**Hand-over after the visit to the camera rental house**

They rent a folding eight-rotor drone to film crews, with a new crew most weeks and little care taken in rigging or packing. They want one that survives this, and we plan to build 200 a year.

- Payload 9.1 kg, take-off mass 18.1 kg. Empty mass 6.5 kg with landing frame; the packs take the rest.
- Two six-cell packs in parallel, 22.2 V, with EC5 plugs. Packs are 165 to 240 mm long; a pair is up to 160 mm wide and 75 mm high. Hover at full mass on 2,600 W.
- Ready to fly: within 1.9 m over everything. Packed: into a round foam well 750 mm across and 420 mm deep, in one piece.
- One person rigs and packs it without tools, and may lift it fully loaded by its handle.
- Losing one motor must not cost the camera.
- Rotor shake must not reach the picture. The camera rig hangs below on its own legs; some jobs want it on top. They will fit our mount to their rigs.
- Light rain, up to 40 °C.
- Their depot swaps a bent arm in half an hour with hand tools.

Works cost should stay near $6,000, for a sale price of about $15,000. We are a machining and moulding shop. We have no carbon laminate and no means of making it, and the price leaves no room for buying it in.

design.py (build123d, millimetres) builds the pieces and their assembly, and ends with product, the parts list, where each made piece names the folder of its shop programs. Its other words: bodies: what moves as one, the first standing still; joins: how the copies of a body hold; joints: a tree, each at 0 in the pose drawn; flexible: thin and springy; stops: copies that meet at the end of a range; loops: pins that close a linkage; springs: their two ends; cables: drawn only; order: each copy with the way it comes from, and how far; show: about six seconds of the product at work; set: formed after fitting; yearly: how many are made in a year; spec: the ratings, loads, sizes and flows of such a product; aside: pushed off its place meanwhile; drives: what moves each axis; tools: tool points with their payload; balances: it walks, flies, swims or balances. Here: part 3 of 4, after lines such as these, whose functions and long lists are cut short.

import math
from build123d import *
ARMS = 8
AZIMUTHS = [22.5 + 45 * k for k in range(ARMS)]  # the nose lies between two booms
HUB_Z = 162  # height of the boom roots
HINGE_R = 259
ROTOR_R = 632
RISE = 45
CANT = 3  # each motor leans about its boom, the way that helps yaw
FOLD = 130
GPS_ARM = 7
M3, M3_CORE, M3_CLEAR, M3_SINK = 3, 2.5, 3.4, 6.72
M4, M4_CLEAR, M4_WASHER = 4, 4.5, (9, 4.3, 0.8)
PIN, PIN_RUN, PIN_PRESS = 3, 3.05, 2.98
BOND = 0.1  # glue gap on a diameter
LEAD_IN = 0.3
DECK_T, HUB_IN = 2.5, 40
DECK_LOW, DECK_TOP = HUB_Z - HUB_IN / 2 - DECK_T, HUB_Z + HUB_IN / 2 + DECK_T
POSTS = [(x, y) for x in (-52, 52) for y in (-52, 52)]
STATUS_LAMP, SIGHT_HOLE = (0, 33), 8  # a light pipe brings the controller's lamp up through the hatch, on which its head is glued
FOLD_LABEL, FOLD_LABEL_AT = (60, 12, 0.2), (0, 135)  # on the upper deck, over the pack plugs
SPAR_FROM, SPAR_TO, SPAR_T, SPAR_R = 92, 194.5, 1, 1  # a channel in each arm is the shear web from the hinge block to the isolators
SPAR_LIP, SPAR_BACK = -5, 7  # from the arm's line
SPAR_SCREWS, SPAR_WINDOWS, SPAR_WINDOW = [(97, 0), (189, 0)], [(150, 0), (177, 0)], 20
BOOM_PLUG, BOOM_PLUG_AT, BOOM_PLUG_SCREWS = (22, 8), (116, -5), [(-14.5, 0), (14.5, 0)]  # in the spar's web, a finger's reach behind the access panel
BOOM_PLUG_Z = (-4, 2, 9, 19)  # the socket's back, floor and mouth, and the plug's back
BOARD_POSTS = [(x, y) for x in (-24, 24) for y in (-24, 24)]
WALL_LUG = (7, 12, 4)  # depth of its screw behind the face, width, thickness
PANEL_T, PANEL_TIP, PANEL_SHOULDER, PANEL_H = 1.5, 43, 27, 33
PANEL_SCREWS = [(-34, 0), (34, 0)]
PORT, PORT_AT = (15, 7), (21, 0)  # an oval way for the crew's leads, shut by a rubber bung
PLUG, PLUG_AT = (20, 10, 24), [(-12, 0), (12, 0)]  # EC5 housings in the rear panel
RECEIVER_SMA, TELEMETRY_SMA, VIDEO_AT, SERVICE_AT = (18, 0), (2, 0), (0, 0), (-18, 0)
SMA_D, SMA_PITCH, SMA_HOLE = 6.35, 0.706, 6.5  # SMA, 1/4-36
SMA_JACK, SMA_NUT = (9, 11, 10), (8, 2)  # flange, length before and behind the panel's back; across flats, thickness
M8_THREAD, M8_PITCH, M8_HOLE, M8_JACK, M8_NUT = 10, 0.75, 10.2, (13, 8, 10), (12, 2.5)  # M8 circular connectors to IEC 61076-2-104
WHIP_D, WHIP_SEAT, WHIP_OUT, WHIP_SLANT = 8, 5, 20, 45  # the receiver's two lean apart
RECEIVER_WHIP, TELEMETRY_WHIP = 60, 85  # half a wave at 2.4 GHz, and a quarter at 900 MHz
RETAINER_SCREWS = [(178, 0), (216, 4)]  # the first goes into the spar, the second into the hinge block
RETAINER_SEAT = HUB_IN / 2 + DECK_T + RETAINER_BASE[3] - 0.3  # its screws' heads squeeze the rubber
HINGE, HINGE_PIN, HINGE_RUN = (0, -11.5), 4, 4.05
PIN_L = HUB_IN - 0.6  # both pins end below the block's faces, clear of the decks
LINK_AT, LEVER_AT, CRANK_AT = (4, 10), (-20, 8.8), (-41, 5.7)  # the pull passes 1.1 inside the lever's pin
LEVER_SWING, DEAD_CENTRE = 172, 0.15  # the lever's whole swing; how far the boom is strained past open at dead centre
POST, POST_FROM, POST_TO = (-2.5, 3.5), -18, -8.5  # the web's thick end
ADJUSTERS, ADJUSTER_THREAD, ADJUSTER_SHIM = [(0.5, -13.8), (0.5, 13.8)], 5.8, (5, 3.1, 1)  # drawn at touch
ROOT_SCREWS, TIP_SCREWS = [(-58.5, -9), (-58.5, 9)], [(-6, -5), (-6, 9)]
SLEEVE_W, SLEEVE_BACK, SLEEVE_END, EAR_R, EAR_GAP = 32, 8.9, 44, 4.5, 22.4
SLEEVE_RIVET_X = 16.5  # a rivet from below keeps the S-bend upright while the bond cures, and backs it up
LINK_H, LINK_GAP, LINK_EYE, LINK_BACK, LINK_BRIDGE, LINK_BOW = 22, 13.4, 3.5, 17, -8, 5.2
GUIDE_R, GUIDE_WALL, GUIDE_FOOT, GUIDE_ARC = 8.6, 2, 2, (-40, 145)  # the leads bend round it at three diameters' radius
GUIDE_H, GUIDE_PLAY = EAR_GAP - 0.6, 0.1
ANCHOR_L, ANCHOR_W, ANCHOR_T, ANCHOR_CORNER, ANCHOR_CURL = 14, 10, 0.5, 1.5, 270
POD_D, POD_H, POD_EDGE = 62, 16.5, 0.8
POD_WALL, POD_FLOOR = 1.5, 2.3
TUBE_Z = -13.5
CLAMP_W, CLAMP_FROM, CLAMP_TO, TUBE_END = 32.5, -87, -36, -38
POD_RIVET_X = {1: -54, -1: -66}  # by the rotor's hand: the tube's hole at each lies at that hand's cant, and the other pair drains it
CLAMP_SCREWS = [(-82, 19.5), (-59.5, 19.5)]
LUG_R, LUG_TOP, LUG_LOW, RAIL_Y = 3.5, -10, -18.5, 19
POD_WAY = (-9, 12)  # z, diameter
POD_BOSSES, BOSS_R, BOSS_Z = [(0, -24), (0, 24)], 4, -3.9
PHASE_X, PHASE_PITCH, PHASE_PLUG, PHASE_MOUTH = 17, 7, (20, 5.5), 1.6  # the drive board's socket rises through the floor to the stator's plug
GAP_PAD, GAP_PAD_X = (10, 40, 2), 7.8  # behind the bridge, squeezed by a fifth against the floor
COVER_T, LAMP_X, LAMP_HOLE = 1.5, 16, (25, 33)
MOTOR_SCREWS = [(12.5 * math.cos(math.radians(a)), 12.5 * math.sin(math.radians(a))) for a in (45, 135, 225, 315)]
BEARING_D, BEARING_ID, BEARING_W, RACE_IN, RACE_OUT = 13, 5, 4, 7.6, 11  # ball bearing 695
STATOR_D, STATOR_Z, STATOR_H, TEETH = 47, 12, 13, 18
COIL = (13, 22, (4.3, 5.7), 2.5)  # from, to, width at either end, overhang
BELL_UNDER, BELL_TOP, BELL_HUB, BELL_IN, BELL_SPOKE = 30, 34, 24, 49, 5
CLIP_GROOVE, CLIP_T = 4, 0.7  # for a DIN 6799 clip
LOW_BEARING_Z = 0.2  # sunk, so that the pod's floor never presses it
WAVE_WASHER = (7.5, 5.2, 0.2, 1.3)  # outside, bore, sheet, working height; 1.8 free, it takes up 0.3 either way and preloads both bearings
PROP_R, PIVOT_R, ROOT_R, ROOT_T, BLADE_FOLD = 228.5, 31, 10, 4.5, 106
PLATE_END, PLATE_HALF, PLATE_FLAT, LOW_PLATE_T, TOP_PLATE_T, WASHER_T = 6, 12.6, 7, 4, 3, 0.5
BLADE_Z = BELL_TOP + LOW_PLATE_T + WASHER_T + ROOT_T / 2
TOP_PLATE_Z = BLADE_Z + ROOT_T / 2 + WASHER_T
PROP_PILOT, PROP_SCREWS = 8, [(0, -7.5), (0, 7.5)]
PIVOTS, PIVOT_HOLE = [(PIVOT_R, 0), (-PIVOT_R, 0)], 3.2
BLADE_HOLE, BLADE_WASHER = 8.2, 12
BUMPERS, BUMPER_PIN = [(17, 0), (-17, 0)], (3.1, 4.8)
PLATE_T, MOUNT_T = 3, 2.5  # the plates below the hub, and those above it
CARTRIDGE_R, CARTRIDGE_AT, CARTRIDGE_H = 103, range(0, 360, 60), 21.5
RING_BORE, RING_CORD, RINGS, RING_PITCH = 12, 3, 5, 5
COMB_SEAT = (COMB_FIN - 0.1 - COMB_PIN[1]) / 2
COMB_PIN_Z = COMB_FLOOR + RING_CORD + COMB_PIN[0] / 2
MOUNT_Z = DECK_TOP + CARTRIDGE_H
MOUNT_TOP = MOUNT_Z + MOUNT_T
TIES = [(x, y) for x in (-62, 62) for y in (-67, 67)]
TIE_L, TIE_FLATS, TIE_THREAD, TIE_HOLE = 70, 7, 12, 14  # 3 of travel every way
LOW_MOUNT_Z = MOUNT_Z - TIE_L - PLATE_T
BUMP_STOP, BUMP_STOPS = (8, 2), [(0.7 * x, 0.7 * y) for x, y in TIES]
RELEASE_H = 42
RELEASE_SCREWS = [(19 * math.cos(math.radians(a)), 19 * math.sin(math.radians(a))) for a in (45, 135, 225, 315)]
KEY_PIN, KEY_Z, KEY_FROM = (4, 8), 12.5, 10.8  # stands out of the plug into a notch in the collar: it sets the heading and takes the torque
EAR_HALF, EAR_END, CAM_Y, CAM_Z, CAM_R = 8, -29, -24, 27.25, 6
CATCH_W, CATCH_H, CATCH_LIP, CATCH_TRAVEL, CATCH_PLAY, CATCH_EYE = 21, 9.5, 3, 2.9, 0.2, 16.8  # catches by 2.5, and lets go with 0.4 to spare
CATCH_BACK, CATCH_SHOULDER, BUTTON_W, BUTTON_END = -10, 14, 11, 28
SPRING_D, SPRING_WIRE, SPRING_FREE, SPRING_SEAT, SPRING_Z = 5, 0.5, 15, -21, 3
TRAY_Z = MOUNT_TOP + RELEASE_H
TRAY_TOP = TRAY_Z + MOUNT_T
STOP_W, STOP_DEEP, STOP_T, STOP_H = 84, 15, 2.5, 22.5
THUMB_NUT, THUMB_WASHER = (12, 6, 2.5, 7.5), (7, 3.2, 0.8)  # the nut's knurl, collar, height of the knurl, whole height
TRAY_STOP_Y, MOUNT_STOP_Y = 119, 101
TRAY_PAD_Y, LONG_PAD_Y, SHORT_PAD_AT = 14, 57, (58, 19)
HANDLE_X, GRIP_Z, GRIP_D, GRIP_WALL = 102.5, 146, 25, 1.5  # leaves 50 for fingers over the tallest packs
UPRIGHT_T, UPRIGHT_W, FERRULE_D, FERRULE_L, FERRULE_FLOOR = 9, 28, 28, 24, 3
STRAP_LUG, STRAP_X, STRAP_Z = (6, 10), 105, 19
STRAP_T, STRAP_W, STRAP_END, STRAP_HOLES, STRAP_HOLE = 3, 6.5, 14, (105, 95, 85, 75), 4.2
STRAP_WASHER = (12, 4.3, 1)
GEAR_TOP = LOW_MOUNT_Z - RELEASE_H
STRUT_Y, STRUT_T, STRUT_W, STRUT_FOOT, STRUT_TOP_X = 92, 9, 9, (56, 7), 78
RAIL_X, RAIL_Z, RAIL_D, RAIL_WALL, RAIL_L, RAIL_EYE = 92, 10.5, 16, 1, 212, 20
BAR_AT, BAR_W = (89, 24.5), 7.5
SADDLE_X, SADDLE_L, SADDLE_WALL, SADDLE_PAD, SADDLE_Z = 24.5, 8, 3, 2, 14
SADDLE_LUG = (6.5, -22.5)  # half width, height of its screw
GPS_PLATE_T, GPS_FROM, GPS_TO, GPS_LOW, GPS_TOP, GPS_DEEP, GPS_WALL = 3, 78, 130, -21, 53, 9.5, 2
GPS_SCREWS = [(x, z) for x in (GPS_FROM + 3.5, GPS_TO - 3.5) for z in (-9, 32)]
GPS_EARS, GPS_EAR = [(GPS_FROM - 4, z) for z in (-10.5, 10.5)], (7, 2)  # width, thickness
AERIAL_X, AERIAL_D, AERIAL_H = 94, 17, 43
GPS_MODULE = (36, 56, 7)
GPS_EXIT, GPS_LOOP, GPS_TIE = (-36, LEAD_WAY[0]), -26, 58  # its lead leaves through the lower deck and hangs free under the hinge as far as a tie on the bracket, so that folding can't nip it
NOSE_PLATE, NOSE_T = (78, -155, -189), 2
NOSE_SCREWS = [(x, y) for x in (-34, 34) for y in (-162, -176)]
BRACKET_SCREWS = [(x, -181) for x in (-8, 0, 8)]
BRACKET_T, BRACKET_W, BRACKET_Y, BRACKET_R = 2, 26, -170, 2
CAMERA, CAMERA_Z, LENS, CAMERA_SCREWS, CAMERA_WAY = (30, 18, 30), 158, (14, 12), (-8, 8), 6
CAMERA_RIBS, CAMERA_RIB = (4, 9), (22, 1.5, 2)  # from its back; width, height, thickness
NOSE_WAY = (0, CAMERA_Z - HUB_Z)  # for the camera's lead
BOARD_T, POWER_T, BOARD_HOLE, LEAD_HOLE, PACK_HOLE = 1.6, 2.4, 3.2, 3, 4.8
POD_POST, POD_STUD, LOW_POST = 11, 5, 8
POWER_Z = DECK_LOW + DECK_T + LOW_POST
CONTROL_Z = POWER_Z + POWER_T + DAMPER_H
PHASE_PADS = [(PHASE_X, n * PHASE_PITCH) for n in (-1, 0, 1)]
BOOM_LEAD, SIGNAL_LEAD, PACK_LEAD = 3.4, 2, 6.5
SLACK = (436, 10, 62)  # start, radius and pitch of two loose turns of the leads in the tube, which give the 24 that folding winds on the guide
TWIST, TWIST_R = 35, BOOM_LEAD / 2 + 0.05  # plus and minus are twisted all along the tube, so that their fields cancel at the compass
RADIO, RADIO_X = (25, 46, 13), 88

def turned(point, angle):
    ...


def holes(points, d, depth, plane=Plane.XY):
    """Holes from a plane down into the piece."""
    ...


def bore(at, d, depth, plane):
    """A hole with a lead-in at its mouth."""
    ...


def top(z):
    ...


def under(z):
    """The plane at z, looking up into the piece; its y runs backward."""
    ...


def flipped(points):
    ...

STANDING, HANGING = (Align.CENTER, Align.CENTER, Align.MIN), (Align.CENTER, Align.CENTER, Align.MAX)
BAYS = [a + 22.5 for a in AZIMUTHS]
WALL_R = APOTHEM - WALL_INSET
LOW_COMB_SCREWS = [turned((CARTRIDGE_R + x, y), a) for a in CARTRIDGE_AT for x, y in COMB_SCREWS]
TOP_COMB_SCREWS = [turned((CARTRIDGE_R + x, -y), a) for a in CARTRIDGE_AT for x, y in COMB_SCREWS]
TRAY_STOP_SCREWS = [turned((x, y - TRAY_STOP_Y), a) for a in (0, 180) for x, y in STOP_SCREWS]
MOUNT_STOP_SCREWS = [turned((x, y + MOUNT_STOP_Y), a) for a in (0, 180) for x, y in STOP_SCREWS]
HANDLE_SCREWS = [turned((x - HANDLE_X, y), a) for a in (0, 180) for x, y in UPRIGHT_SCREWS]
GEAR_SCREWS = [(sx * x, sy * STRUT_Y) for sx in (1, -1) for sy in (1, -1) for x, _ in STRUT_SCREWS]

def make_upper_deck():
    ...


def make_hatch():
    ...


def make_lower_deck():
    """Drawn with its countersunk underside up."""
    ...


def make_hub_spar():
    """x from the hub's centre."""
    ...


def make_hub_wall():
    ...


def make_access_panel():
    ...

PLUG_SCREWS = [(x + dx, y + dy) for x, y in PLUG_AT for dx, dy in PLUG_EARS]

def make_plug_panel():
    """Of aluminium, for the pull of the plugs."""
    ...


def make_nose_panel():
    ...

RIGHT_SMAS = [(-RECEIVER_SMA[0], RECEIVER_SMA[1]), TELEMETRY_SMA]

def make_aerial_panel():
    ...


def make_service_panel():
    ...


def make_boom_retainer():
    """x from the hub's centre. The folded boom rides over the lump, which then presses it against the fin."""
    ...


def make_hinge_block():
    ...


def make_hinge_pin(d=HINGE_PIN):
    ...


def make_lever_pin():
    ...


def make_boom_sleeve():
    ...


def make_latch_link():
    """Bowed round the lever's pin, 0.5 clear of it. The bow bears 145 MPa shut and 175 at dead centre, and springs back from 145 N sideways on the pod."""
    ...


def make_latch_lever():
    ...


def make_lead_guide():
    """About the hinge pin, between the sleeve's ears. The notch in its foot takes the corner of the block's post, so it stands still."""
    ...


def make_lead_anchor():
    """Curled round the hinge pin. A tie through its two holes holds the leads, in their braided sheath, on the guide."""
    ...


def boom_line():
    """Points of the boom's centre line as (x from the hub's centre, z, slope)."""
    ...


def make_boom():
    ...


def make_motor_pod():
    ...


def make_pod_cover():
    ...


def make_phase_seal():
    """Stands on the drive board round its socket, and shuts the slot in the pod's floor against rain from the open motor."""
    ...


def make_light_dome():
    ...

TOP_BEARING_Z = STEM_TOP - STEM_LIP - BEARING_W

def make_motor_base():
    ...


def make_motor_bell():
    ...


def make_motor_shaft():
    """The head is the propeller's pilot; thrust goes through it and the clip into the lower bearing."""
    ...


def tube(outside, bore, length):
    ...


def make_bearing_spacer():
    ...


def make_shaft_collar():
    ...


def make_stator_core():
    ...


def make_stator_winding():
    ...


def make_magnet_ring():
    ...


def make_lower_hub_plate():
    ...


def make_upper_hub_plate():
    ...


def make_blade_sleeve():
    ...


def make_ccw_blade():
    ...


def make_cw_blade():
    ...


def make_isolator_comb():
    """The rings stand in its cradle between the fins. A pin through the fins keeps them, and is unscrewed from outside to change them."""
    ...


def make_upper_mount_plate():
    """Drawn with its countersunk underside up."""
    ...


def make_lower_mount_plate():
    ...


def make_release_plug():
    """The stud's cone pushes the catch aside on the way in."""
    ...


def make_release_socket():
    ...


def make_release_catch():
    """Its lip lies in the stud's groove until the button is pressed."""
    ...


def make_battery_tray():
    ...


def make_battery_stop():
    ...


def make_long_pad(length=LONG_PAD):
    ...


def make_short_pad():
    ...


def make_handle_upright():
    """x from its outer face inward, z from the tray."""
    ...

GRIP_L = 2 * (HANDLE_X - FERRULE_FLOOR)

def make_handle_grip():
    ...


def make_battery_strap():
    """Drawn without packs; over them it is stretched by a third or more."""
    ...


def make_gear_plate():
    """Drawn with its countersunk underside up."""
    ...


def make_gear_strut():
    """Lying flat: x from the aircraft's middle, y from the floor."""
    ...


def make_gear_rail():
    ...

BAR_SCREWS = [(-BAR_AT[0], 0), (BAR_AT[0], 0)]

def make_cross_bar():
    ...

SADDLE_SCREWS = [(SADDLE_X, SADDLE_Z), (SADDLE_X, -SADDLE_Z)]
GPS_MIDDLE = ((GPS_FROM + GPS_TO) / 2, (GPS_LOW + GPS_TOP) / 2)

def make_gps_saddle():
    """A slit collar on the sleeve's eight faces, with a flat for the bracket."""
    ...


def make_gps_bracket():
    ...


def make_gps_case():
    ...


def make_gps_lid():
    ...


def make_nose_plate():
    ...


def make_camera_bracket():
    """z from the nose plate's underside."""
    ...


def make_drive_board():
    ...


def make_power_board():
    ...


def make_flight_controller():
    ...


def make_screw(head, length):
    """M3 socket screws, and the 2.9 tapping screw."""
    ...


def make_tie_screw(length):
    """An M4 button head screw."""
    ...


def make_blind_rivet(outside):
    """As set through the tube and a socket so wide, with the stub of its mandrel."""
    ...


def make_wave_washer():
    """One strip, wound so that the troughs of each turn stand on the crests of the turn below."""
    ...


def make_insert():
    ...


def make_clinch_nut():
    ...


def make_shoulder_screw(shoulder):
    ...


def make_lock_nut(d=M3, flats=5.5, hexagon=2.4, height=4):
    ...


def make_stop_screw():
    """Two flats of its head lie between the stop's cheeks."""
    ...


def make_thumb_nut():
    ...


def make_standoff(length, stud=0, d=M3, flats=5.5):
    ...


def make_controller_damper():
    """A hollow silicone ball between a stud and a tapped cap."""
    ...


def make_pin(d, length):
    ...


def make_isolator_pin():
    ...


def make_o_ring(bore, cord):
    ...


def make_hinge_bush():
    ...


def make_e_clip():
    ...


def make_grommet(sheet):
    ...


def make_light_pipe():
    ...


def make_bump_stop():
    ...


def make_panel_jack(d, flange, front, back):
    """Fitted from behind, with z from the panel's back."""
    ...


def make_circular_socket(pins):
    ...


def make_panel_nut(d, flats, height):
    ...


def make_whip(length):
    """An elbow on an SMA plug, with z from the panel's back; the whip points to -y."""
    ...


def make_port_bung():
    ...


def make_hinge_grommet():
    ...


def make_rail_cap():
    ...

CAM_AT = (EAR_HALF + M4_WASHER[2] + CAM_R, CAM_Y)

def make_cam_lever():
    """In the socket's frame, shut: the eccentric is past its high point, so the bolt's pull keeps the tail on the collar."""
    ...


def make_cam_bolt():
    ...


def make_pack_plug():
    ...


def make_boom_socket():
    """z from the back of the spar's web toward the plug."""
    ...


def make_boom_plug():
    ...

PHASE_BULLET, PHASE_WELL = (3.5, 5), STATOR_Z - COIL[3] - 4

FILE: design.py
def make_phase_socket():
    """In the pod's frame; its three tails are soldered into the drive board."""
    with BuildPart() as socket:
        with BuildSketch(top(BOSS_Z)):
            with Locations((PHASE_X, 0)):
                SlotOverall(*PHASE_PLUG, 90)
        extrude(amount=PHASE_MOUTH - BOSS_Z)
        chamfer(socket.edges().group_by(Axis.Z)[-1], LEAD_IN)
        with Locations(*[(*pad, BOSS_Z) for pad in PHASE_PADS]):
            Cylinder(LEAD_HOLE / 2 - 0.1, BOARD_T + 1, align=HANGING)
        for pad in PHASE_PADS:
            bore(pad, *PHASE_BULLET, top(PHASE_MOUTH))
    return socket.part


def make_phase_plug():
    """Potted on under the coils, with a well for each of their three leads."""
    coils = STATOR_Z - COIL[3]
    with BuildPart() as plug:
        with BuildSketch(top(PHASE_MOUTH)):
            with Locations((PHASE_X, 0)):
                SlotOverall(*PHASE_PLUG, 90)
        extrude(amount=coils - PHASE_MOUTH)
        chamfer(plug.edges().group_by(Axis.Z)[0], LEAD_IN)
        with Locations(*[(*pad, PHASE_MOUTH) for pad in PHASE_PADS]):
            Cylinder(PHASE_BULLET[0] / 2, PHASE_BULLET[1] - 0.5, align=HANGING)
        chamfer(plug.edges().group_by(Axis.Z)[0], 0.6)
        holes(PHASE_PADS, BOOM_LEAD + 0.2, coils - PHASE_WELL, top(coils))
    return plug.part


def make_gap_pad():
    with BuildPart() as pad:
        Box(*GAP_PAD, align=STANDING)
    return pad.part


def make_fold_label():
    with BuildPart() as label:
        Box(*FOLD_LABEL, align=STANDING)
    return label.part


def make_radio():
    with BuildPart() as radio:
        Box(*RADIO, align=STANDING)
        fillet(radio.edges().filter_by(Axis.Z), 2)
    return radio.part


AERIAL_AT = (AERIAL_X, GPS_TOP, GPS_WALL + GPS_MODULE[2] / 2)


def make_gps_module():
    with BuildPart() as module:
        with Locations((GPS_MIDDLE[0], GPS_TOP - GPS_WALL, GPS_WALL)):
            Box(*GPS_MODULE, align=(Align.CENTER, Align.MAX, Align.MIN))
        with Locations(Pos(*AERIAL_AT) * Rot(-90, 0, 0) * Pos(0, 0, -GPS_WALL)):
            Cylinder(SMA_D / 2, GPS_WALL + 6, align=STANDING)
    return module.part


def make_gps_aerial():
    with BuildPart() as aerial:
        Cylinder(AERIAL_D / 2, AERIAL_H, align=STANDING)
        fillet(aerial.edges().group_by(Axis.Z)[-1], 2)
        Cylinder(SMA_D / 2, 7, align=STANDING, mode=Mode.SUBTRACT)
    return aerial.part


def make_pilot_camera():
    """z along its lens, from its back."""
    with BuildPart() as camera:
        with BuildSketch():
            RectangleRounded(CAMERA[0], CAMERA[2], 2)
        extrude(amount=CAMERA[1])
        with Locations((0, 0, CAMERA[1])):
            Cylinder(LENS[0] / 2 + 1.5, 4, align=STANDING)
            Cylinder(LENS[0] / 2, LENS[1], align=STANDING)
        with Locations(*[(0, CAMERA[2] / 2, z) for z in CAMERA_RIBS]):
            Box(*CAMERA_RIB, align=(Align.CENTER, Align.MIN, Align.CENTER))
        holes([(0, 0)], LENS[0] - 4, 1, top(CAMERA[1] + LENS[1]))
        holes([(x, 0) for x in CAMERA_SCREWS], M3, 6, under(0))
    return camera.part


# ======== Where each copy stands

OVER = Rot(180, 0, 0)
HANDS = [1 if k % 2 == 0 else -1 for k in range(ARMS)]  # 1 turns anticlockwise
ARM = [Pos(0, 0, HUB_Z) * Rot(0, 0, a) for a in AZIMUTHS]
JOINT = [arm * Pos(HINGE_R, 0, 0) for arm in ARM]
POD = [arm * Pos(ROTOR_R, 0, RISE) * Rot(hand * CANT, 0, 0) * Pos(0, 0, -TUBE_Z) for arm, hand in zip(ARM, HANDS)]
PROP = [pod * Rot(0, 0, 90) for pod in POD]
PIVOT = [prop * Rot(0, 0, a) * Pos(PIVOT_R, 0, BLADE_Z) for prop in PROP for a in (0, 180)]
BAY = [Pos(0, 0, HUB_Z) * Rot(0, 0, a) * Pos(WALL_R, 0, 0) for a in BAYS]
PANEL = [bay * Plane.YZ.offset(-PANEL_T).location for bay in BAY]
REAR_RIGHT, REAR, REAR_LEFT, FRONT = (BAYS.index(a) for a in (45, 90, 135, 270))
PLAIN = [k for k in range(ARMS) if k not in (REAR_RIGHT, REAR, REAR_LEFT, FRONT)]
PORTED = [k for k in range(ARMS) if k not in (REAR, REAR_LEFT)]
SMAS = [PANEL[REAR_LEFT] * Pos(*RECEIVER_SMA), *[PANEL[REAR_RIGHT] * Pos(*p) for p in RIGHT_SMAS]]
JACKS = [PANEL[REAR_LEFT] * Pos(*p) for p in (VIDEO_AT, SERVICE_AT)]
FEED = [arm * Pos(BOOM_PLUG_AT[0], SPAR_BACK, BOOM_PLUG_AT[1]) * Rot(90, 0, 0) for arm in ARM]
CARTRIDGE = [Rot(0, 0, a) * Pos(CARTRIDGE_R, 0, DECK_TOP) for a in CARTRIDGE_AT]
COMB = [place * half for place in CARTRIDGE for half in (Pos(), Pos(0, 0, CARTRIDGE_H) * OVER)]
PLUGS = [Pos(0, 0, MOUNT_TOP), Pos(0, 0, LOW_MOUNT_Z) * Rot(0, 0, 180) * OVER]
SOCKETS = [Pos(0, 0, TRAY_Z) * OVER, Pos(0, 0, GEAR_TOP) * Rot(0, 0, 180)]
UPRIGHTS = [Rot(0, 0, a) * Pos(-HANDLE_X, 0, TRAY_TOP) for a in (0, 180)]
ENDS = [Rot(0, 0, a) for a in (0, 180)]
STRAPS = Pos(0, 0, TRAY_TOP + STRAP_Z) * Rot(90, 0, 0)
GPS = JOINT[GPS_ARM] * Plane.XZ.offset(SLEEVE_W / 2 + SADDLE_PAD).location
GPS_CASE = GPS * Pos(0, 0, GPS_PLATE_T)
LENS_AT = Pos(0, BRACKET_Y, CAMERA_Z) * Rot(90, 0, 0)
CENTRE = [(0, 0)]


def at(frames, points=CENTRE, z=0, turn=Pos()):
    return [frame * Pos(x, y, z) * turn for frame in frames for x, y in points]


def both(frames, points, z):
    """From above at z and from below at -z."""
    return [frame * Pos(x, y, way * z) * turn for frame in frames for way, turn in ((1, Pos()), (-1, OVER)) for x, y in points]


WORLD = [Pos()]
PLACES = {
    "Lower deck": at(WORLD, z=DECK_LOW + DECK_T, turn=OVER),
    "Upper deck": at(WORLD, z=DECK_TOP - DECK_T),
    "Fold label": at(WORLD, [FOLD_LABEL_AT], DECK_TOP),
    "Hub wall": BAY,
    "Access panel": [PANEL[k] for k in PLAIN],
    "Aerial panel": [PANEL[REAR_RIGHT]],
    "Service panel": [PANEL[REAR_LEFT]],
    "Aerial socket": SMAS,
    "Aerial nut": at(SMAS, z=PANEL_T),
    "Receiver aerial": [sma * Rot(0, 0, side * WHIP_SLANT) for sma, side in zip(SMAS, (1, -1))],
    "Telemetry aerial": SMAS[2:],
    "Video socket": JACKS[:1],
    "Service socket": JACKS[1:],
    "Socket nut": at(JACKS, z=PANEL_T),
    "Deck grommet": at([JOINT[GPS_ARM]], [GPS_EXIT], DECK_LOW - HUB_Z),
    "Nose panel": [PANEL[FRONT]],
    "Grommet": at([PANEL[FRONT]], [NOSE_WAY]),
    "Plug panel": [PANEL[REAR]],
    "Pack plug": at([PANEL[REAR]], PLUG_AT),
    "Pack plug screw": at([PANEL[REAR]], PLUG_SCREWS, PANEL_T),
    "Port bung": at([PANEL[k] for k in PORTED], [PORT_AT]),
    "Panel screw": at(PANEL, PANEL_SCREWS, PANEL_T),
    "Wall insert": both(BAY, [(-WALL_LUG[0], 0)], HUB_IN / 2),
    "Wall screw": both(BAY, [(-WALL_LUG[0], 0)], DECK_TOP - HUB_Z),
    "Root screw": both(JOINT, ROOT_SCREWS, DECK_TOP - HUB_Z),
    "Tip screw": both(JOINT, TIP_SCREWS, DECK_TOP - HUB_Z),
    "Deck post": at(WORLD, POSTS, DECK_LOW + DECK_T),
    "Hub spar": ARM,
    "Spar nut": both(ARM, SPAR_SCREWS, SPAR_T - HUB_IN / 2),
    "Spar screw": both(ARM, SPAR_SCREWS, DECK_TOP - HUB_Z),
    "Boom socket": FEED,
    "Boom socket screw": at(FEED, BOOM_PLUG_SCREWS, SPAR_T),
    "Boom plug": FEED,
    "Low post screw": at(WORLD, POSTS, DECK_LOW, OVER),
    "Hatch": at(WORLD, z=DECK_TOP),
    "Light pipe": at(WORLD, [STATUS_LAMP], DECK_TOP + PANEL_T),
    "Post screw": at(WORLD, POSTS, DECK_TOP + PANEL_T),
    "Boom retainer": at(ARM, z=DECK_TOP - HUB_Z),
    "Retainer screw": at(ARM, RETAINER_SCREWS[:1], RETAINER_SEAT),
    "Retainer block screw": at(ARM, RETAINER_SCREWS[1:], RETAINER_SEAT),
    "Retainer nut": at(ARM, RETAINER_SCREWS[:1], HUB_IN / 2 - SPAR_T, OVER),
    "Low board post": at(WORLD, BOARD_POSTS, POWER_Z - LOW_POST),
    "Board post screw": at(WORLD, BOARD_POSTS, DECK_LOW, OVER),
    "Power board": at(WORLD, z=POWER_Z),
    "Controller damper": at(WORLD, BOARD_POSTS, POWER_Z + POWER_T),
    "Flight controller": at(WORLD, z=CONTROL_Z),
    "Controller screw": at(WORLD, BOARD_POSTS, CONTROL_Z + BOARD_T),
    "Receiver": at(WORLD, [(-RADIO_X, 0)], DECK_LOW + DECK_T),
    "Telemetry radio": at(WORLD, [(RADIO_X, 0)], DECK_LOW + DECK_T),
    "Hinge block": JOINT,
    "Latch adjuster": at([joint * Plane.YZ.offset(-EAR_R - M3).location for joint in JOINT], ADJUSTERS),
    "Adjuster shim": at([joint * Plane.YZ.offset(POST_TO).location for joint in JOINT], ADJUSTERS),
    "Hinge grommet": JOINT,
    "Lead guide": at(JOINT, [HINGE], -GUIDE_H / 2),
    "Lead anchor": at(JOINT, [(HINGE[0], HINGE[1] - HINGE_RUN / 2 - ANCHOR_T)], GUIDE_FOOT + (ANCHOR_W - GUIDE_H) / 2, Rot(-90, 0, 0)),
    "Hinge pin": at(JOINT, [HINGE], -PIN_L / 2),
    "Lever pin": at(JOINT, [LEVER_AT], -PIN_L / 2),
    "Latch lever": JOINT,
    "Crank pin": at(JOINT, [CRANK_AT], -LINK_H / 2),
    "Latch link": JOINT,
    "Link pin": at(JOINT, [LINK_AT], -SLEEVE_W / 2),
    "Boom sleeve": JOINT,
    "Hinge bush": both(JOINT, [HINGE], SLEEVE_W / 2),
    "Boom": ARM,
    "Sleeve rivet": at(JOINT, [(SLEEVE_RIVET_X, 0)], -SLEEVE_W / 2, OVER),
    "Pod rivet": [pod * Pos(POD_RIVET_X[hand], 0, TUBE_Z - CLAMP_W / 2) * OVER for pod, hand in zip(POD, HANDS)],
    "Motor pod": POD,
    "Lead sleeve": at(POD, [(TUBE_END + 0.5, 0)], POD_WAY[0], Rot(0, 90, 0)),
    "Clamp screw": at(POD, CLAMP_SCREWS, LUG_TOP),
    "Drive board": at(POD, z=BOSS_Z, turn=OVER),
    "Phase socket": POD,
    "Phase seal": at(POD, [(PHASE_X, 0)], BOSS_Z),
    "Gap pad": at(POD, [(GAP_PAD_X, 0)], BOSS_Z),
    "Pod post": at(POD, POD_BOSSES, BOSS_Z - BOARD_T, OVER),
    "Pod cover": at(POD, z=-POD_H - COVER_T),
    "Cover screw": at(POD, POD_BOSSES, -POD_H - COVER_T, OVER),
    "Light dome": at(POD, z=-POD_H - COVER_T - BOND),
    "Motor base": POD,
    "Motor screw": at(POD, MOTOR_SCREWS, -POD_FLOOR, OVER),
    "Bearing outer ring": [pod * Pos(0, 0, z) for pod in POD for z in (LOW_BEARING_Z, TOP_BEARING_Z)],
    "Bearing inner ring": [pod * Pos(0, 0, z) for pod in POD for z in (LOW_BEARING_Z, TOP_BEARING_Z)],
    "Bearing spacer": at(POD, z=LOW_BEARING_Z + BEARING_W),
    "Stator core": POD,
    "Stator winding": POD,
    "Phase plug": POD,
    "Magnet ring": PROP,
    "Motor bell": PROP,
    "Motor shaft": PROP,
    "Shaft collar": at(PROP, z=TOP_BEARING_Z + BEARING_W),
    "Wave washer": at(PROP, z=BELL_UNDER - WAVE_WASHER[3]),
    "Shaft clip": at(PROP, z=LOW_BEARING_Z - CLIP_T),
    "Lower hub plate": at(PROP, z=BELL_TOP),
    "Upper hub plate": at(PROP, z=TOP_PLATE_Z),
    "Propeller screw": at(PROP, PROP_SCREWS, BELL_TOP + LOW_PLATE_T),
    "Blade bumper": at(PROP, BUMPERS, BLADE_Z),
    "CCW blade": [p for n, p in enumerate(PIVOT) if HANDS[n // 2] > 0],
    "CW blade": [p for n, p in enumerate(PIVOT) if HANDS[n // 2] < 0],
    "Blade sleeve": at(PIVOT, z=-ROOT_T / 2),
    "Blade washer": [p * Pos(0, 0, z) for p in PIVOT for z in (-ROOT_T / 2 - WASHER_T, ROOT_T / 2)],
    "Bolt washer": at(PROP, PIVOTS, TOP_PLATE_Z + TOP_PLATE_T),
    "Blade bolt": at(PROP, PIVOTS, TOP_PLATE_Z + TOP_PLATE_T + WASHER_T),
    "Blade nut": at(PROP, PIVOTS, BELL_TOP, OVER),
    "Isolator comb": COMB,
    "Isolator ring": at(CARTRIDGE, [((n - (RINGS - 1) / 2) * RING_PITCH, 0) for n in range(RINGS)], CARTRIDGE_H / 2, Rot(0, 90, 0)),
    "Isolator pin": at(COMB, [(COMB_SEAT, 0)], COMB_PIN_Z, Rot(0, 90, 0)),
    "Lower comb screw": at(WORLD, LOW_COMB_SCREWS, DECK_TOP - DECK_T, OVER),
    "Upper comb screw": at(WORLD, TOP_COMB_SCREWS, MOUNT_TOP),
    "Upper mount plate": at(WORLD, z=MOUNT_TOP, turn=OVER),
    "Lower mount plate": at(WORLD, z=LOW_MOUNT_Z),
    "Bump stop": at(WORLD, BUMP_STOPS, LOW_MOUNT_Z + PLATE_T, OVER),
    "Mount tie": at(WORLD, TIES, MOUNT_Z - TIE_L),
    "Tie screw": at(WORLD, TIES, MOUNT_TOP) + at(WORLD, TIES, LOW_MOUNT_Z, OVER),
    "Release plug": PLUGS,
    "Key pin": at(PLUGS, [(0, -KEY_FROM)], KEY_Z, Rot(90, 0, 0)),
    "Plug screw": at(PLUGS[:1], RELEASE_SCREWS, -MOUNT_T, OVER) + at(PLUGS[1:], RELEASE_SCREWS, -PLATE_T, OVER),
    "Release socket": SOCKETS,
    "Socket screw": at(SOCKETS[:1], RELEASE_SCREWS, -MOUNT_T, OVER) + at(SOCKETS[1:], RELEASE_SCREWS, -PLATE_T, OVER),
    "Release catch": at(SOCKETS, z=CATCH_PLAY / 2),
    "Catch spring": at(SOCKETS, [(SPRING_SEAT, 0)], SPRING_Z, Rot(0, 90, 0)),
    "Cam lever": SOCKETS,
    "Cam bolt": SOCKETS,
    "Cam washer": at(SOCKETS, [(EAR_HALF, CAM_Y)], CAM_Z, Rot(0, 90, 0)),
    "Cam nut": at(SOCKETS, [(-EAR_HALF, CAM_Y)], CAM_Z, Rot(0, -90, 0) * Rot(0, 0, 90)),
    "Battery tray": at(WORLD, z=TRAY_Z),
    "Battery stop": at(ENDS, [(0, -TRAY_STOP_Y)], TRAY_TOP) + at(ENDS, [(0, MOUNT_STOP_Y)], MOUNT_TOP),
    "Stop screw": at(WORLD, TRAY_STOP_SCREWS, TRAY_TOP + STOP_T) + at(WORLD, MOUNT_STOP_SCREWS, MOUNT_TOP + STOP_T),
    "Stop nut": at(WORLD, MOUNT_STOP_SCREWS, MOUNT_Z, OVER),
    "Thumb washer": at(WORLD, TRAY_STOP_SCREWS, TRAY_Z, OVER),
    "Thumb nut": at(WORLD, TRAY_STOP_SCREWS, TRAY_Z - THUMB_WASHER[2], OVER),
    "Long pad": at(ENDS, [(0, TRAY_PAD_Y)], TRAY_TOP) + at(ENDS, [(0, LONG_PAD_Y)], MOUNT_TOP),
    "Short pad": at(ENDS, [SHORT_PAD_AT, *flipped([SHORT_PAD_AT])], MOUNT_TOP),
    "Handle upright": UPRIGHTS,
    "Handle screw": at(WORLD, HANDLE_SCREWS, TRAY_Z, OVER),
    "Handle grip": at(WORLD, [(-GRIP_L / 2, 0)], TRAY_TOP + GRIP_Z, Rot(0, 90, 0)),
    "Battery strap": both([STRAPS], CENTRE, UPRIGHT_W / 2),
    "Strap stud": both([STRAPS], [(STRAP_X, 0)], UPRIGHT_W / 2),
    "Strap washer": both([STRAPS], [(-STRAP_X, 0)], UPRIGHT_W / 2 + STRAP_T),
    "Strap screw": both([STRAPS], [(-STRAP_X, 0)], UPRIGHT_W / 2),
    "Gear plate": at(WORLD, z=GEAR_TOP, turn=OVER),
    "Gear strut": at(ENDS, [(0, STRUT_Y), (0, -STRUT_Y)], turn=Rot(90, 0, 0)),
    "Strut screw": at(WORLD, GEAR_SCREWS, GEAR_TOP),
    "Gear rail": at(ENDS, [(RAIL_X, RAIL_L / 2)], RAIL_Z, Rot(90, 0, 0)),
    "Rail cap": at(ENDS, [(x, RAIL_L / 2) for x in (RAIL_X, -RAIL_X)], RAIL_Z, Rot(90, 0, 0)),
    "Cross bar": at(ENDS, [(0, -STRUT_Y - STRUT_T / 2)], BAR_AT[1], Rot(90, 0, 0)),
    "Bar screw": at(ENDS, [(x, -STRUT_Y - STRUT_T / 2 - PLATE_T) for x, _ in BAR_SCREWS], BAR_AT[1], Rot(90, 0, 0)),
    "GPS saddle": [JOINT[GPS_ARM]],
    "Collar screw": at([JOINT[GPS_ARM]], [(SADDLE_X, SADDLE_LUG[0])], SADDLE_LUG[1], Rot(-90, 0, 0)),
    "GPS bracket": [GPS],
    "Saddle screw": at([GPS], SADDLE_SCREWS, GPS_PLATE_T),
    "GPS case": [GPS_CASE],
    "GPS module": [GPS_CASE],
    "GPS aerial": [GPS_CASE * Pos(*AERIAL_AT) * Rot(-90, 0, 0)],
    "GPS lid": at([GPS_CASE], z=GPS_DEEP),
    "Lid screw": at([GPS_CASE], GPS_SCREWS, GPS_DEEP + PANEL_T),
    "Case screw": at([GPS_CASE], GPS_EARS, GPS_EAR[1]),
    "Nose plate": at(WORLD, z=DECK_TOP),
    "Nose screw": at(WORLD, NOSE_SCREWS, DECK_TOP + NOSE_T),
    "Nose nut": at(WORLD, NOSE_SCREWS, DECK_TOP - DECK_T, OVER),
    "Bracket screw": at(WORLD, BRACKET_SCREWS, DECK_TOP + NOSE_T),
    "Camera bracket": at(WORLD, z=DECK_TOP),
    "Bracket nut": at(WORLD, BRACKET_SCREWS, DECK_TOP - BRACKET_T, OVER),
    "Pilot camera": [LENS_AT],
    "Camera screw": at([LENS_AT], [(x, 0) for x in CAMERA_SCREWS], -BRACKET_T, OVER),
}


def copies(name, shape):
    return [place * shape for place in PLACES[name]]


if __name__ == "__main__":
    assembly = Compound(children=[
        *copies("Lower deck", make_lower_deck()),  # Lower deck
        *copies("Upper deck", make_upper_deck()),  # Upper deck
        *copies("Fold label", make_fold_label()),  # Fold label
        *copies("Hub wall", make_hub_wall()),  # Hub wall
        *copies("Access panel", make_access_panel()),  # Access panel
        *copies("Nose panel", make_nose_panel()),  # Nose panel
        *copies("Grommet", make_grommet(PANEL_T)),  # Grommet
        *copies("Deck grommet", make_grommet(DECK_T)),  # Deck grommet
        *copies("Aerial panel", make_aerial_panel()),  # Aerial panel
        *copies("Service panel", make_service_panel()),  # Service panel
        *copies("Aerial socket", make_panel_jack(SMA_D, *SMA_JACK)),  # Aerial socket
        *copies("Aerial nut", make_panel_nut(SMA_D, *SMA_NUT)),  # Aerial nut
        *copies("Receiver aerial", make_whip(RECEIVER_WHIP)),  # Receiver aerial
        *copies("Telemetry aerial", make_whip(TELEMETRY_WHIP)),  # Telemetry aerial
        *copies("Video socket", make_circular_socket(3)),  # Video socket
        *copies("Service socket", make_circular_socket(4)),  # Service socket
        *copies("Socket nut", make_panel_nut(M8_THREAD, *M8_NUT)),  # Socket nut
        *copies("Plug panel", make_plug_panel()),  # Plug panel
        *copies("Pack plug", make_pack_plug()),  # Pack plug
        *copies("Pack plug screw", make_screw("button", 6)),  # Pack plug screw
        *copies("Port bung", make_port_bung()),  # Port bung
        *copies("Panel screw", make_screw("tapping", 9.5)),  # Panel screw
        *copies("Wall insert", make_insert()),  # Wall insert
        *copies("Wall screw", make_screw("sunk", 6)),  # Wall screw
        *copies("Root screw", make_screw("sunk", 8)),  # Root screw
        *copies("Tip screw", make_screw("sunk", 6)),  # Tip screw
        *copies("Deck post", make_standoff(HUB_IN)),  # Deck post
        *copies("Low post screw", make_screw("sunk", 8)),  # Low post screw
        *copies("Hub spar", make_hub_spar()),  # Hub spar
        *copies("Spar nut", make_clinch_nut()),  # Spar nut
        *copies("Spar screw", make_screw("sunk", 6)),  # Spar screw
        *copies("Boom socket", make_boom_socket()),  # Boom socket
        *copies("Boom socket screw", make_screw("button", 6)),  # Boom socket screw
        *copies("Boom plug", make_boom_plug()),  # Boom plug
        *copies("Hatch", make_hatch()),  # Hatch
        *copies("Light pipe", make_light_pipe()),  # Light pipe
        *copies("Post screw", make_screw("button", 10)),  # Post screw
        *copies("Boom retainer", make_boom_retainer()),  # Boom retainer
        *copies("Retainer screw", make_screw("button", 8)),  # Retainer screw
        *copies("Retainer block screw", make_screw("button", 8)),  # Retainer block screw
        *copies("Retainer nut", make_clinch_nut()),  # Retainer nut
        *copies("Low board post", make_standoff(LOW_POST)),  # Low board post
        *copies("Board post screw", make_screw("sunk", 6)),  # Board post screw
        *copies("Power board", make_power_board()),  # Power board
        *copies("Controller damper", make_controller_damper()),  # Controller damper
        *copies("Flight controller", make_flight_controller()),  # Flight controller
        *copies("Controller screw", make_screw("button", 6)),  # Controller screw
        *copies("Receiver", make_radio()),  # Receiver
        *copies("Telemetry radio", make_radio()),  # Telemetry radio
        *copies("Hinge block", make_hinge_block()),  # Hinge block
        *copies("Latch adjuster", make_screw("cap", 6)),  # Latch adjuster
        *copies("Adjuster shim", tube(*ADJUSTER_SHIM)),  # Adjuster shim
        *copies("Hinge grommet", make_hinge_grommet()),  # Hinge grommet
        *copies("Lead guide", make_lead_guide()),  # Lead guide
        *copies("Lead anchor", make_lead_anchor()),  # Lead anchor
        *copies("Hinge pin", make_hinge_pin()),  # Hinge pin
        *copies("Lever pin", make_lever_pin()),  # Lever pin
        *copies("Latch lever", make_latch_lever()),  # Latch lever
        *copies("Crank pin", make_pin(PIN, LINK_H)),  # Crank pin
        *copies("Latch link", make_latch_link()),  # Latch link
        *copies("Link pin", make_pin(PIN, SLEEVE_W)),  # Link pin
        *copies("Boom sleeve", make_boom_sleeve()),  # Boom sleeve
        *copies("Hinge bush", make_hinge_bush()),  # Hinge bush
        *copies("Boom", make_boom()),  # Boom
        *copies("Sleeve rivet", make_blind_rivet(SLEEVE_W)),  # Sleeve rivet
        *copies("Pod rivet", make_blind_rivet(CLAMP_W)),  # Pod rivet
        *copies("Motor pod", make_motor_pod()),  # Motor pod
        *copies("Lead sleeve", tube(POD_WAY[1] + 0.3, POD_WAY[1] - 1.7, 7.5)),  # Lead sleeve
        *copies("Clamp screw", make_screw("cap", 8)),  # Clamp screw
        *copies("Drive board", make_drive_board()),  # Drive board
        *copies("Phase socket", make_phase_socket()),  # Phase socket
        *copies("Phase seal", make_phase_seal()),  # Phase seal
        *copies("Gap pad", make_gap_pad()),  # Gap pad
        *copies("Pod post", make_standoff(POD_POST, POD_STUD)),  # Pod post
        *copies("Pod cover", make_pod_cover()),  # Pod cover
        *copies("Cover screw", make_screw("button", 6)),  # Cover screw
        *copies("Light dome", make_light_dome()),  # Light dome
        *copies("Motor base", make_motor_base()),  # Motor base
        *copies("Motor screw", make_screw("sunk", 8)),  # Motor screw
        *copies("Bearing outer ring", tube(BEARING_D, RACE_IN + 0.2, BEARING_W)),  # Bearing outer ring
        *copies("Bearing inner ring", tube(RACE_IN, BEARING_ID, BEARING_W)),  # Bearing inner ring
        *copies("Bearing spacer", make_bearing_spacer()),  # Bearing spacer
        *copies("Stator core", make_stator_core()),  # Stator core
        *copies("Stator winding", make_stator_winding()),  # Stator winding
        *copies("Phase plug", make_phase_plug()),  # Phase plug
        *copies("Magnet ring", make_magnet_ring()),  # Magnet ring
        *copies("Motor bell", make_motor_bell()),  # Motor bell
        *copies("Motor shaft", make_motor_shaft()),  # Motor shaft
        *copies("Shaft collar", make_shaft_collar()),  # Shaft collar
        *copies("Wave washer", make_wave_washer()),  # Wave washer
        *copies("Shaft clip", make_e_clip()),  # Shaft clip
        *copies("Lower hub plate", make_lower_hub_plate()),  # Lower hub plate
        *copies("Upper hub plate", make_upper_hub_plate()),  # Upper hub plate
        *copies("Propeller screw", make_screw("cap", 8)),  # Propeller screw
        *copies("Blade bumper", make_o_ring(3, 2)),  # Blade bumper
        *copies("CCW blade", make_ccw_blade()),  # CCW blade
        *copies("CW blade", make_cw_blade()),  # CW blade
        *copies("Blade sleeve", make_blade_sleeve()),  # Blade sleeve
        *copies("Blade washer", tube(BLADE_WASHER, PIVOT_HOLE, WASHER_T)),  # Blade washer
        *copies("Bolt washer", tube(7, 3.2, WASHER_T)),  # Bolt washer

        *copies("Blade bolt", make_screw("cap", 20)),  # Blade bolt
        *copies("Blade nut", make_lock_nut()),  # Blade nut
        *copies("Isolator comb", make_isolator_comb()),  # Isolator comb
        *copies("Isolator ring", make_o_ring(RING_BORE, RING_CORD)),  # Isolator ring
        *copies("Isolator pin", make_isolator_pin()),  # Isolator pin
        *copies("Lower comb screw", make_screw("tapping", 9.5)),  # Lower comb screw
        *copies("Upper comb screw", make_screw("tapping", 9.5)),  # Upper comb screw
        *copies("Upper mount plate", make_upper_mount_plate()),  # Upper mount plate
        *copies("Lower mount plate", make_lower_mount_plate()),  # Lower mount plate
        *copies("Bump stop", make_bump_stop()),  # Bump stop
        *copies("Mount tie", make_standoff(TIE_L, d=M4, flats=TIE_FLATS)),  # Mount tie
        *copies("Tie screw", make_tie_screw(12)),  # Tie screw
        *copies("Release plug", make_release_plug()),  # Release plug
        *copies("Key pin", make_pin(*KEY_PIN)),  # Key pin
        *copies("Plug screw", make_screw("sunk", 8)),  # Plug screw
        *copies("Release socket", make_release_socket()),  # Release socket
        *copies("Socket screw", make_screw("sunk", 8)),  # Socket screw
        *copies("Release catch", make_release_catch()),  # Release catch
        *copies("Catch spring", tube(SPRING_D, SPRING_D - 2 * SPRING_WIRE, CATCH_BACK - SPRING_SEAT)),  # Catch spring
        *copies("Cam lever", make_cam_lever()),  # Cam lever
        *copies("Cam bolt", make_cam_bolt()),  # Cam bolt
        *copies("Cam washer", tube(*M4_WASHER)),  # Cam washer
        *copies("Cam nut", make_lock_nut(M4, 7, 3.2, 5)),  # Cam nut
        *copies("Battery tray", make_battery_tray()),  # Battery tray
        *copies("Battery stop", make_battery_stop()),  # Battery stop
        *copies("Stop screw", make_stop_screw()),  # Stop screw
        *copies("Stop nut", make_lock_nut()),  # Stop nut
        *copies("Thumb washer", tube(*THUMB_WASHER)),  # Thumb washer
        *copies("Thumb nut", make_thumb_nut()),  # Thumb nut
        *copies("Long pad", make_long_pad()),  # Long pad
        *copies("Short pad", make_short_pad()),  # Short pad
        *copies("Handle upright", make_handle_upright()),  # Handle upright
        *copies("Handle screw", make_screw("button", 10)),  # Handle screw
        *copies("Handle grip", make_handle_grip()),  # Handle grip
        *copies("Battery strap", make_battery_strap()),  # Battery strap
        *copies("Strap stud", make_shoulder_screw(6)),  # Strap stud
        *copies("Strap washer", tube(*STRAP_WASHER)),  # Strap washer
        *copies("Strap screw", make_shoulder_screw(4)),  # Strap screw
        *copies("Gear plate", make_gear_plate()),  # Gear plate
        *copies("Gear strut", make_gear_strut()),  # Gear strut
        *copies("Strut screw", make_screw("button", 10)),  # Strut screw
        *copies("Gear rail", make_gear_rail()),  # Gear rail
        *copies("Rail cap", make_rail_cap()),  # Rail cap
        *copies("Cross bar", make_cross_bar()),  # Cross bar
        *copies("Bar screw", make_screw("button", 10)),  # Bar screw
        *copies("GPS saddle", make_gps_saddle()),  # GPS saddle
        *copies("Collar screw", make_screw("tapping", 13)),  # Collar screw
        *copies("GPS bracket", make_gps_bracket()),  # GPS bracket
        *copies("Saddle screw", make_screw("tapping", 9.5)),  # Saddle screw
        *copies("GPS case", make_gps_case()),  # GPS case
        *copies("GPS module", make_gps_module()),  # GPS module
        *copies("GPS aerial", make_gps_aerial()),  # GPS aerial
        *copies("GPS lid", make_gps_lid()),  # GPS lid
        *copies("Lid screw", make_screw("button", 14)),  # Lid screw
        *copies("Case screw", make_screw("button", 6)),  # Case screw
        *copies("Nose plate", make_nose_plate()),  # Nose plate
        *copies("Nose screw", make_screw("button", 10)),  # Nose screw
        *copies("Nose nut", make_lock_nut()),  # Nose nut
        *copies("Bracket screw", make_screw("button", 6)),  # Bracket screw
        *copies("Camera bracket", make_camera_bracket()),  # Camera bracket
        *copies("Bracket nut", make_clinch_nut()),  # Bracket nut
        *copies("Pilot camera", make_pilot_camera()),  # Pilot camera
        *copies("Camera screw", make_screw("button", 6)),  # Camera screw
    ])


# ======== The product

CARBON, ANODISED, NYLON, BRIGHT, DARK = "#2c2c2e plastic", "#1b1b1d anodised aluminium", "#222224 plastic", "stainless steel", "blackened steel"
LAMINATE, ALLOY, STRONG_ALLOY, FILLED = "phenolic laminate", "aluminium 6061-T6", "aluminium 7075-T6", "PA6-GF30"
MOTOR = "frameless outrunner motor 4713, 384 KV, 22.2 V, 350 W continuous, 950 W peak"
CAM = "eccentric clamping lever M4 x 30, 1 mm throw"
SMA = "SMA bulkhead socket with its nut, on 1.8 mm coaxial lead"


def made(material, finish, *names):
    return {name: {"folder": name.lower().replace(" ", "_"), "material": material, "finish": finish} for name in names}


def standard(size, finish, *names):
    return {name: {"bought": size, "finish": finish} for name in names}


def unit(what, material, finish, grams, *threads):
    return {"bought": what, "material": material, "finish": finish, "grams": grams, **({"threads": list(threads)} if threads else {})}


def thread(male, start, end, d=M3, pitch=0.5, at=(0, 0)):
    return {"male": male, "d": d, "pitch": pitch, "from": [*at, start], "to": [*at, end]}


def every(name):
    return [f"{name}-{n + 1}" for n in range(len(PLACES[name]))]


def share(k, parts, *names):
    """The copies that belong to the kth of so many like assemblies."""
    return [copy for name in names for copy in every(name)[k * len(PLACES[name]) // parts:(k + 1) * len(PLACES[name]) // parts]]


def own(k, *names):
    return share(k, ARMS, *names)


def blades(k):
    return share(k // 2, ARMS // 2, "CCW blade" if HANDS[k] > 0 else "CW blade")


def point(frame, x=0, y=0, z=0):
    return [round(v, 4) for v in (frame * Pos(x, y, z)).position]


def way(frame, x=0, y=0, z=0):
    return [round(v, 6) for v in ((frame * Pos(x, y, z)).position - frame.position).normalized()]


def joined(kind, first, second):
    """Each copy of the first piece with the copy of the second that carries it."""
    carriers = every(second)
    return [[copy, carriers[n * len(carriers) // len(PLACES[first])], kind] for n, copy in enumerate(every(first))]


def put(what, frame=Pos(), direction=None, travel=30):
    step = {"put": [what] if isinstance(what, str) else what}
    return {**step, "from": way(frame, *direction), "travel": travel} if direction else step


UP, DOWN, OUT, IN, LEFT, RIGHT = (0, 0, 1), (0, 0, -1), (1, 0, 0), (-1, 0, 0), (0, 1, 0), (0, -1, 0)
FLOOR = Pos()


def arm_joints(k):
    n, joint, pod, following = k + 1, JOINT[k], POD[k], (k - 1) % ARMS + 1
    room = {f"latch {following}": LEVER_SWING}  # the next boom folds out of the way first
    return [
        {"name": f"fold {n}", "type": "hinge", "on": "hub", "moves": f"boom {n}", "at": point(joint, *HINGE), "axis": DOWN, "range": [-DEAD_CENTRE, FOLD], "after": room},
        # The link's pull keeps the lever on its stop, 6 degrees past centre
        {"name": f"latch {n}", "type": "hinge", "on": "hub", "moves": f"lever {n}", "at": point(joint, *LEVER_AT), "axis": DOWN, "range": [0, LEVER_SWING], "after": room},
        {"name": f"link {n}", "type": "hinge", "on": f"lever {n}", "moves": f"link {n}", "at": point(joint, *CRANK_AT), "axis": DOWN},
        {"name": f"rotor {n}", "type": "hinge", "on": f"boom {n}", "moves": f"rotor {n}", "at": point(pod), "axis": way(pod, z=HANDS[k])},
        *[{"name": f"blade {n}{side}", "type": "hinge", "on": f"rotor {n}", "moves": f"blade {n}{side}", "at": point(PIVOT[2 * k + i]), "axis": way(pod, z=1), "range": [-BLADE_FOLD, BLADE_FOLD],
           "holds_by": [own(k, "Blade washer")[2 * i + 1], blades(k)[i]]} for i, side in enumerate("ab")]]


def release_joints(i, body):
    socket = SOCKETS[i]
    return [
        {"name": f"{body} release", "type": "slide", "on": "hub", "moves": body, "at": point(socket), "axis": way(socket, z=-1), "range": [0, RELEASE_H], "comes_out": True, "lifted": body == "gear",
         "after": {f"{body} clamp": 90, f"{body} catch": CATCH_TRAVEL}, "holds_by": [every("Release catch")[i], every("Release plug")[i]]},
        {"name": f"{body} clamp", "type": "hinge", "on": body, "moves": f"{body} lever", "at": point(socket, *CAM_AT, CAM_Z), "axis": way(socket, z=-1), "range": [0, 90], "holds_by": [every("Cam lever")[i], every("Release socket")[i]]},
        {"name": f"{body} catch", "type": "slide", "on": body, "moves": f"{body} catch", "at": point(socket), "axis": way(socket, x=-1), "range": [0, CATCH_TRAVEL]}]


def arm_bodies(k):
    n = k + 1
    gps = [copy for name in ("GPS saddle", "Collar screw", "GPS bracket", "Saddle screw", "GPS case", "GPS module", "GPS aerial", "GPS lid", "Lid screw", "Case screw") for copy in every(name) if k == GPS_ARM]
    return {
        f"boom {n}": own(k, "Boom sleeve", "Hinge bush", "Link pin", "Boom", "Sleeve rivet", "Pod rivet", "Motor pod", "Lead sleeve", "Clamp screw", "Drive board", "Phase socket", "Phase seal", "Gap pad", "Pod post", "Pod cover",
                         "Cover screw", "Light dome", "Motor base", "Motor screw", "Bearing outer ring", "Bearing spacer", "Stator core", "Stator winding", "Phase plug") + gps,
        f"lever {n}": own(k, "Latch lever", "Crank pin"),
        f"link {n}": own(k, "Latch link"),
        f"rotor {n}": own(k, "Motor shaft", "Bearing inner ring", "Magnet ring", "Motor bell", "Wave washer", "Shaft collar", "Shaft clip", "Lower hub plate", "Upper hub plate", "Propeller screw", "Blade bumper", "Blade sleeve", "Blade washer",
                          "Bolt washer", "Blade bolt", "Blade nut"),
        f"blade {n}a": blades(k)[:1],
        f"blade {n}b": blades(k)[1:]}


def arm_steps(k):
    n, joint, pod = k + 1, JOINT[k], POD[k]
    bearings = list(zip(own(k, "Bearing outer ring"), own(k, "Bearing inner ring")))
    bushes = own(k, "Hinge bush")
    return [
        {"group": f"bell {n}", "steps": [put(own(k, "Motor bell")), put(own(k, "Magnet ring"), pod, DOWN), put(own(k, "Motor shaft"), pod, UP, 50), put(own(k, "Wave washer"), pod, DOWN, 40),
                                         put(own(k, "Shaft collar"), pod, DOWN, 40)]},
        {"group": f"drive {n}", "steps": [put(own(k, "Drive board")), put(own(k, "Phase socket", "Gap pad"), pod, UP), put(own(k, "Phase seal"), pod, UP)]},
        # A tube in the base's open bore backs the upper inner ring while the shaft goes through it.
        # The lower bearing follows under a sleeve that bears on both of its rings, with the shaft's head on the anvil.
        {"group": f"motor {n}", "steps": [
            put(own(k, "Motor base")), put(list(bearings[1]), pod, DOWN, 35), put(own(k, "Stator core", "Stator winding", "Phase plug"), pod, UP, 40), put(f"@bell {n}", pod, UP, 40),
            put(own(k, "Bearing spacer"), pod, DOWN), put(list(bearings[0]), pod, DOWN), put(own(k, "Shaft clip"), PROP[k], IN, 35)]},
        {"group": f"pod {n}", "steps": [
            put(own(k, "Motor pod")), put(own(k, "Lead sleeve"), pod, IN, 60), put(f"@motor {n}", pod, UP), put(own(k, "Motor screw"), pod, DOWN, 40), put(f"@drive {n}", pod, DOWN), put(own(k, "Pod post"), pod, DOWN),
            put(own(k, "Pod cover"), pod, DOWN), put(own(k, "Cover screw"), pod, DOWN), put(own(k, "Light dome"), pod, DOWN)]},
        {"group": f"latch {n}", "steps": [put(own(k, "Latch link")), put(own(k, "Latch lever"), joint, LEFT), put(own(k, "Crank pin"), joint, UP)]},
        {"group": f"boom {n}", "steps": [
            put(own(k, "Boom sleeve")), put(bushes[0], joint, UP), put(bushes[1], joint, DOWN), put(f"@latch {n}", joint, IN), put(own(k, "Link pin"), joint, UP, 40),
            *[put("GPS saddle-1", joint, OUT), put("Collar screw-1", joint, LEFT)] * (k == GPS_ARM), put(own(k, "Boom"), joint, OUT, 40), put(own(k, "Sleeve rivet"), joint, DOWN),
            put(f"@pod {n}", joint, OUT, 60), put(own(k, "Pod rivet"), pod, DOWN), put(own(k, "Clamp screw"), pod, UP, 70)]},
        {"group": f"arm {n}", "steps": [
            put(own(k, "Hinge block")), put(own(k, "Adjuster shim"), joint, OUT), put(own(k, "Latch adjuster"), joint, OUT), put(own(k, "Hinge grommet"), joint, IN),
            {**put(f"@boom {n}"), "path": [[travel * v for v in way(joint, *direction)] for direction, travel in ((LEFT, 2), (OUT, 70))]},
            put(own(k, "Lead guide"), joint, RIGHT), put(own(k, "Lead anchor"), joint, RIGHT), put(own(k, "Hinge pin", "Lever pin"), joint, UP, 45)]},
        {"group": f"spar {n}", "steps": [
            put(own(k, "Hub spar")), put(share(2 * k, 2 * ARMS, "Spar nut"), FLOOR, UP, 10), put(share(2 * k + 1, 2 * ARMS, "Spar nut") + own(k, "Retainer nut"), FLOOR, DOWN, 10),
            put(own(k, "Boom socket"), joint, LEFT), put(own(k, "Boom socket screw"), joint, RIGHT)]},
        {"group": f"wall {n}", "steps": [put(own(k, "Hub wall")), *[put(insert, FLOOR, side) for insert, side in zip(own(k, "Wall insert"), (UP, DOWN))]]}]


def propeller_steps(k):
    n, pod, washers = k + 1, POD[k], own(k, "Blade washer")
    return [
        {"group": f"propeller {n}", "steps": [
            put(own(k, "Lower hub plate")), put(own(k, "Blade bumper") + washers[::2], pod, UP), put(blades(k), pod, UP), put(own(k, "Blade sleeve"), pod, UP), put(washers[1::2], pod, UP), put(own(k, "Upper hub plate"), pod, UP),
            put(own(k, "Bolt washer"), pod, UP), put(own(k, "Blade bolt"), pod, UP), put(own(k, "Blade nut"), pod, DOWN)]},
        put(f"@propeller {n}", pod, UP), put(own(k, "Propeller screw"), pod, UP)]


def cartridge_steps(i):
    combs, pins, place = share(i, len(CARTRIDGE), "Isolator comb"), share(i, len(CARTRIDGE), "Isolator pin"), CARTRIDGE[i]
    return {"group": f"cartridge {i + 1}", "steps": [put(combs[0]), put(share(i, len(CARTRIDGE), "Isolator ring"), place, UP), put(pins[0], place, OUT, 40), put(combs[1], place, UP), put(pins[1], place, OUT, 40)]}


def socket_steps(i):
    socket = SOCKETS[i]
    return {"group": f"socket {i + 1}", "steps": [
        put(share(i, 2, "Release socket")), put(share(i, 2, "Release catch"), socket, DOWN), put(share(i, 2, "Catch spring"), socket, DOWN),
        put(share(i, 2, "Cam washer"), socket, OUT), put(share(i, 2, "Cam lever", "Cam bolt"), socket, OUT, 50), put(share(i, 2, "Cam nut"), socket, IN)]}


def deck_screws(upper):
    """Each hinge block, spar and wall has its upper screws first in the list, then its lower ones."""
    return [copy for name in ("Root screw", "Tip screw", "Spar screw", "Wall screw") for k in range(ARMS) for copy in share(2 * k + (not upper), 2 * ARMS, name)]


def lead(d, finish, *stations):
    return {"d": d, "finish": finish, "through": [[body, point(frame, *place), way(frame, *direction)] for body, frame, place, direction in stations]}


def feed_lead(k, d, pin, *start):
    """From a board round the spar's inner end to the back of the boom's socket."""
    (x, z), back = BOOM_PLUG_AT, SPAR_BACK - BOOM_PLUG_Z[0]
    bend = 13 + pin / 3
    return lead(d, "black rubber", *start, ("hub", ARM[k], (x + pin - bend, back + bend, z + 5 * (not pin)), OUT), ("hub", ARM[k], (x + pin, back, z), RIGHT))


WRAP, LEVELS = GUIDE_R + BOOM_LEAD / 2 + 0.1, (-0.8, -4.3, 2)  # plus, minus and signal lie one above the other on the guide
TUBE_FROM = (HINGE_R + SLEEVE_BACK + 2, HINGE[1] + WRAP)


def tube_line(level, off, swell):
    """A lead's way in the arm's frame, so far above the tube's centre line. Beyond the bends it makes two loose turns, which swell by so much."""
    start, _, pitch = SLACK
    bends = [Vector(x, 0, z) + Vector(0, 0, off).rotate(Axis.Y, -slope) for x, z, slope in boom_line()[1:-2]]
    turns = [Vector(start + pitch * a / 360, *turned((0, off + swell * math.sin(math.radians(a / 4)) ** 2), a)) + (0, 0, RISE) for a in range(0, 721, 45)]
    return Edge.make_spline([Vector(*TUBE_FROM, level), *bends, *turns], [Vector(OUT)] * 2)


def laid(line, radius=0):
    """Stations along a line, or twisted round it a quarter turn at a time, from the top to the left."""
    quarters, stations = 4 * round(line.length / TWIST) + 1, []
    for n in range(quarters + 1):
        ahead = line.tangent_at(n / quarters)
        left = Vector(UP).cross(ahead).normalized()
        out = (ahead.cross(left) * math.cos(n * math.pi / 2) + left * math.sin(n * math.pi / 2)) * radius
        stations.append((tuple(line.position_at(n / quarters) + out), tuple(ahead + out.cross(ahead) * 2 * math.pi / TWIST)))
    return stations


PAIR_LINE = tube_line(sum(LEVELS[:2]) / 2, 0, -SLACK[1])
TUBE_WAYS = [laid(PAIR_LINE, TWIST_R), laid(PAIR_LINE, -TWIST_R), laid(tube_line(LEVELS[2] + 1, 5, SLACK[1] / 2))[::2]]
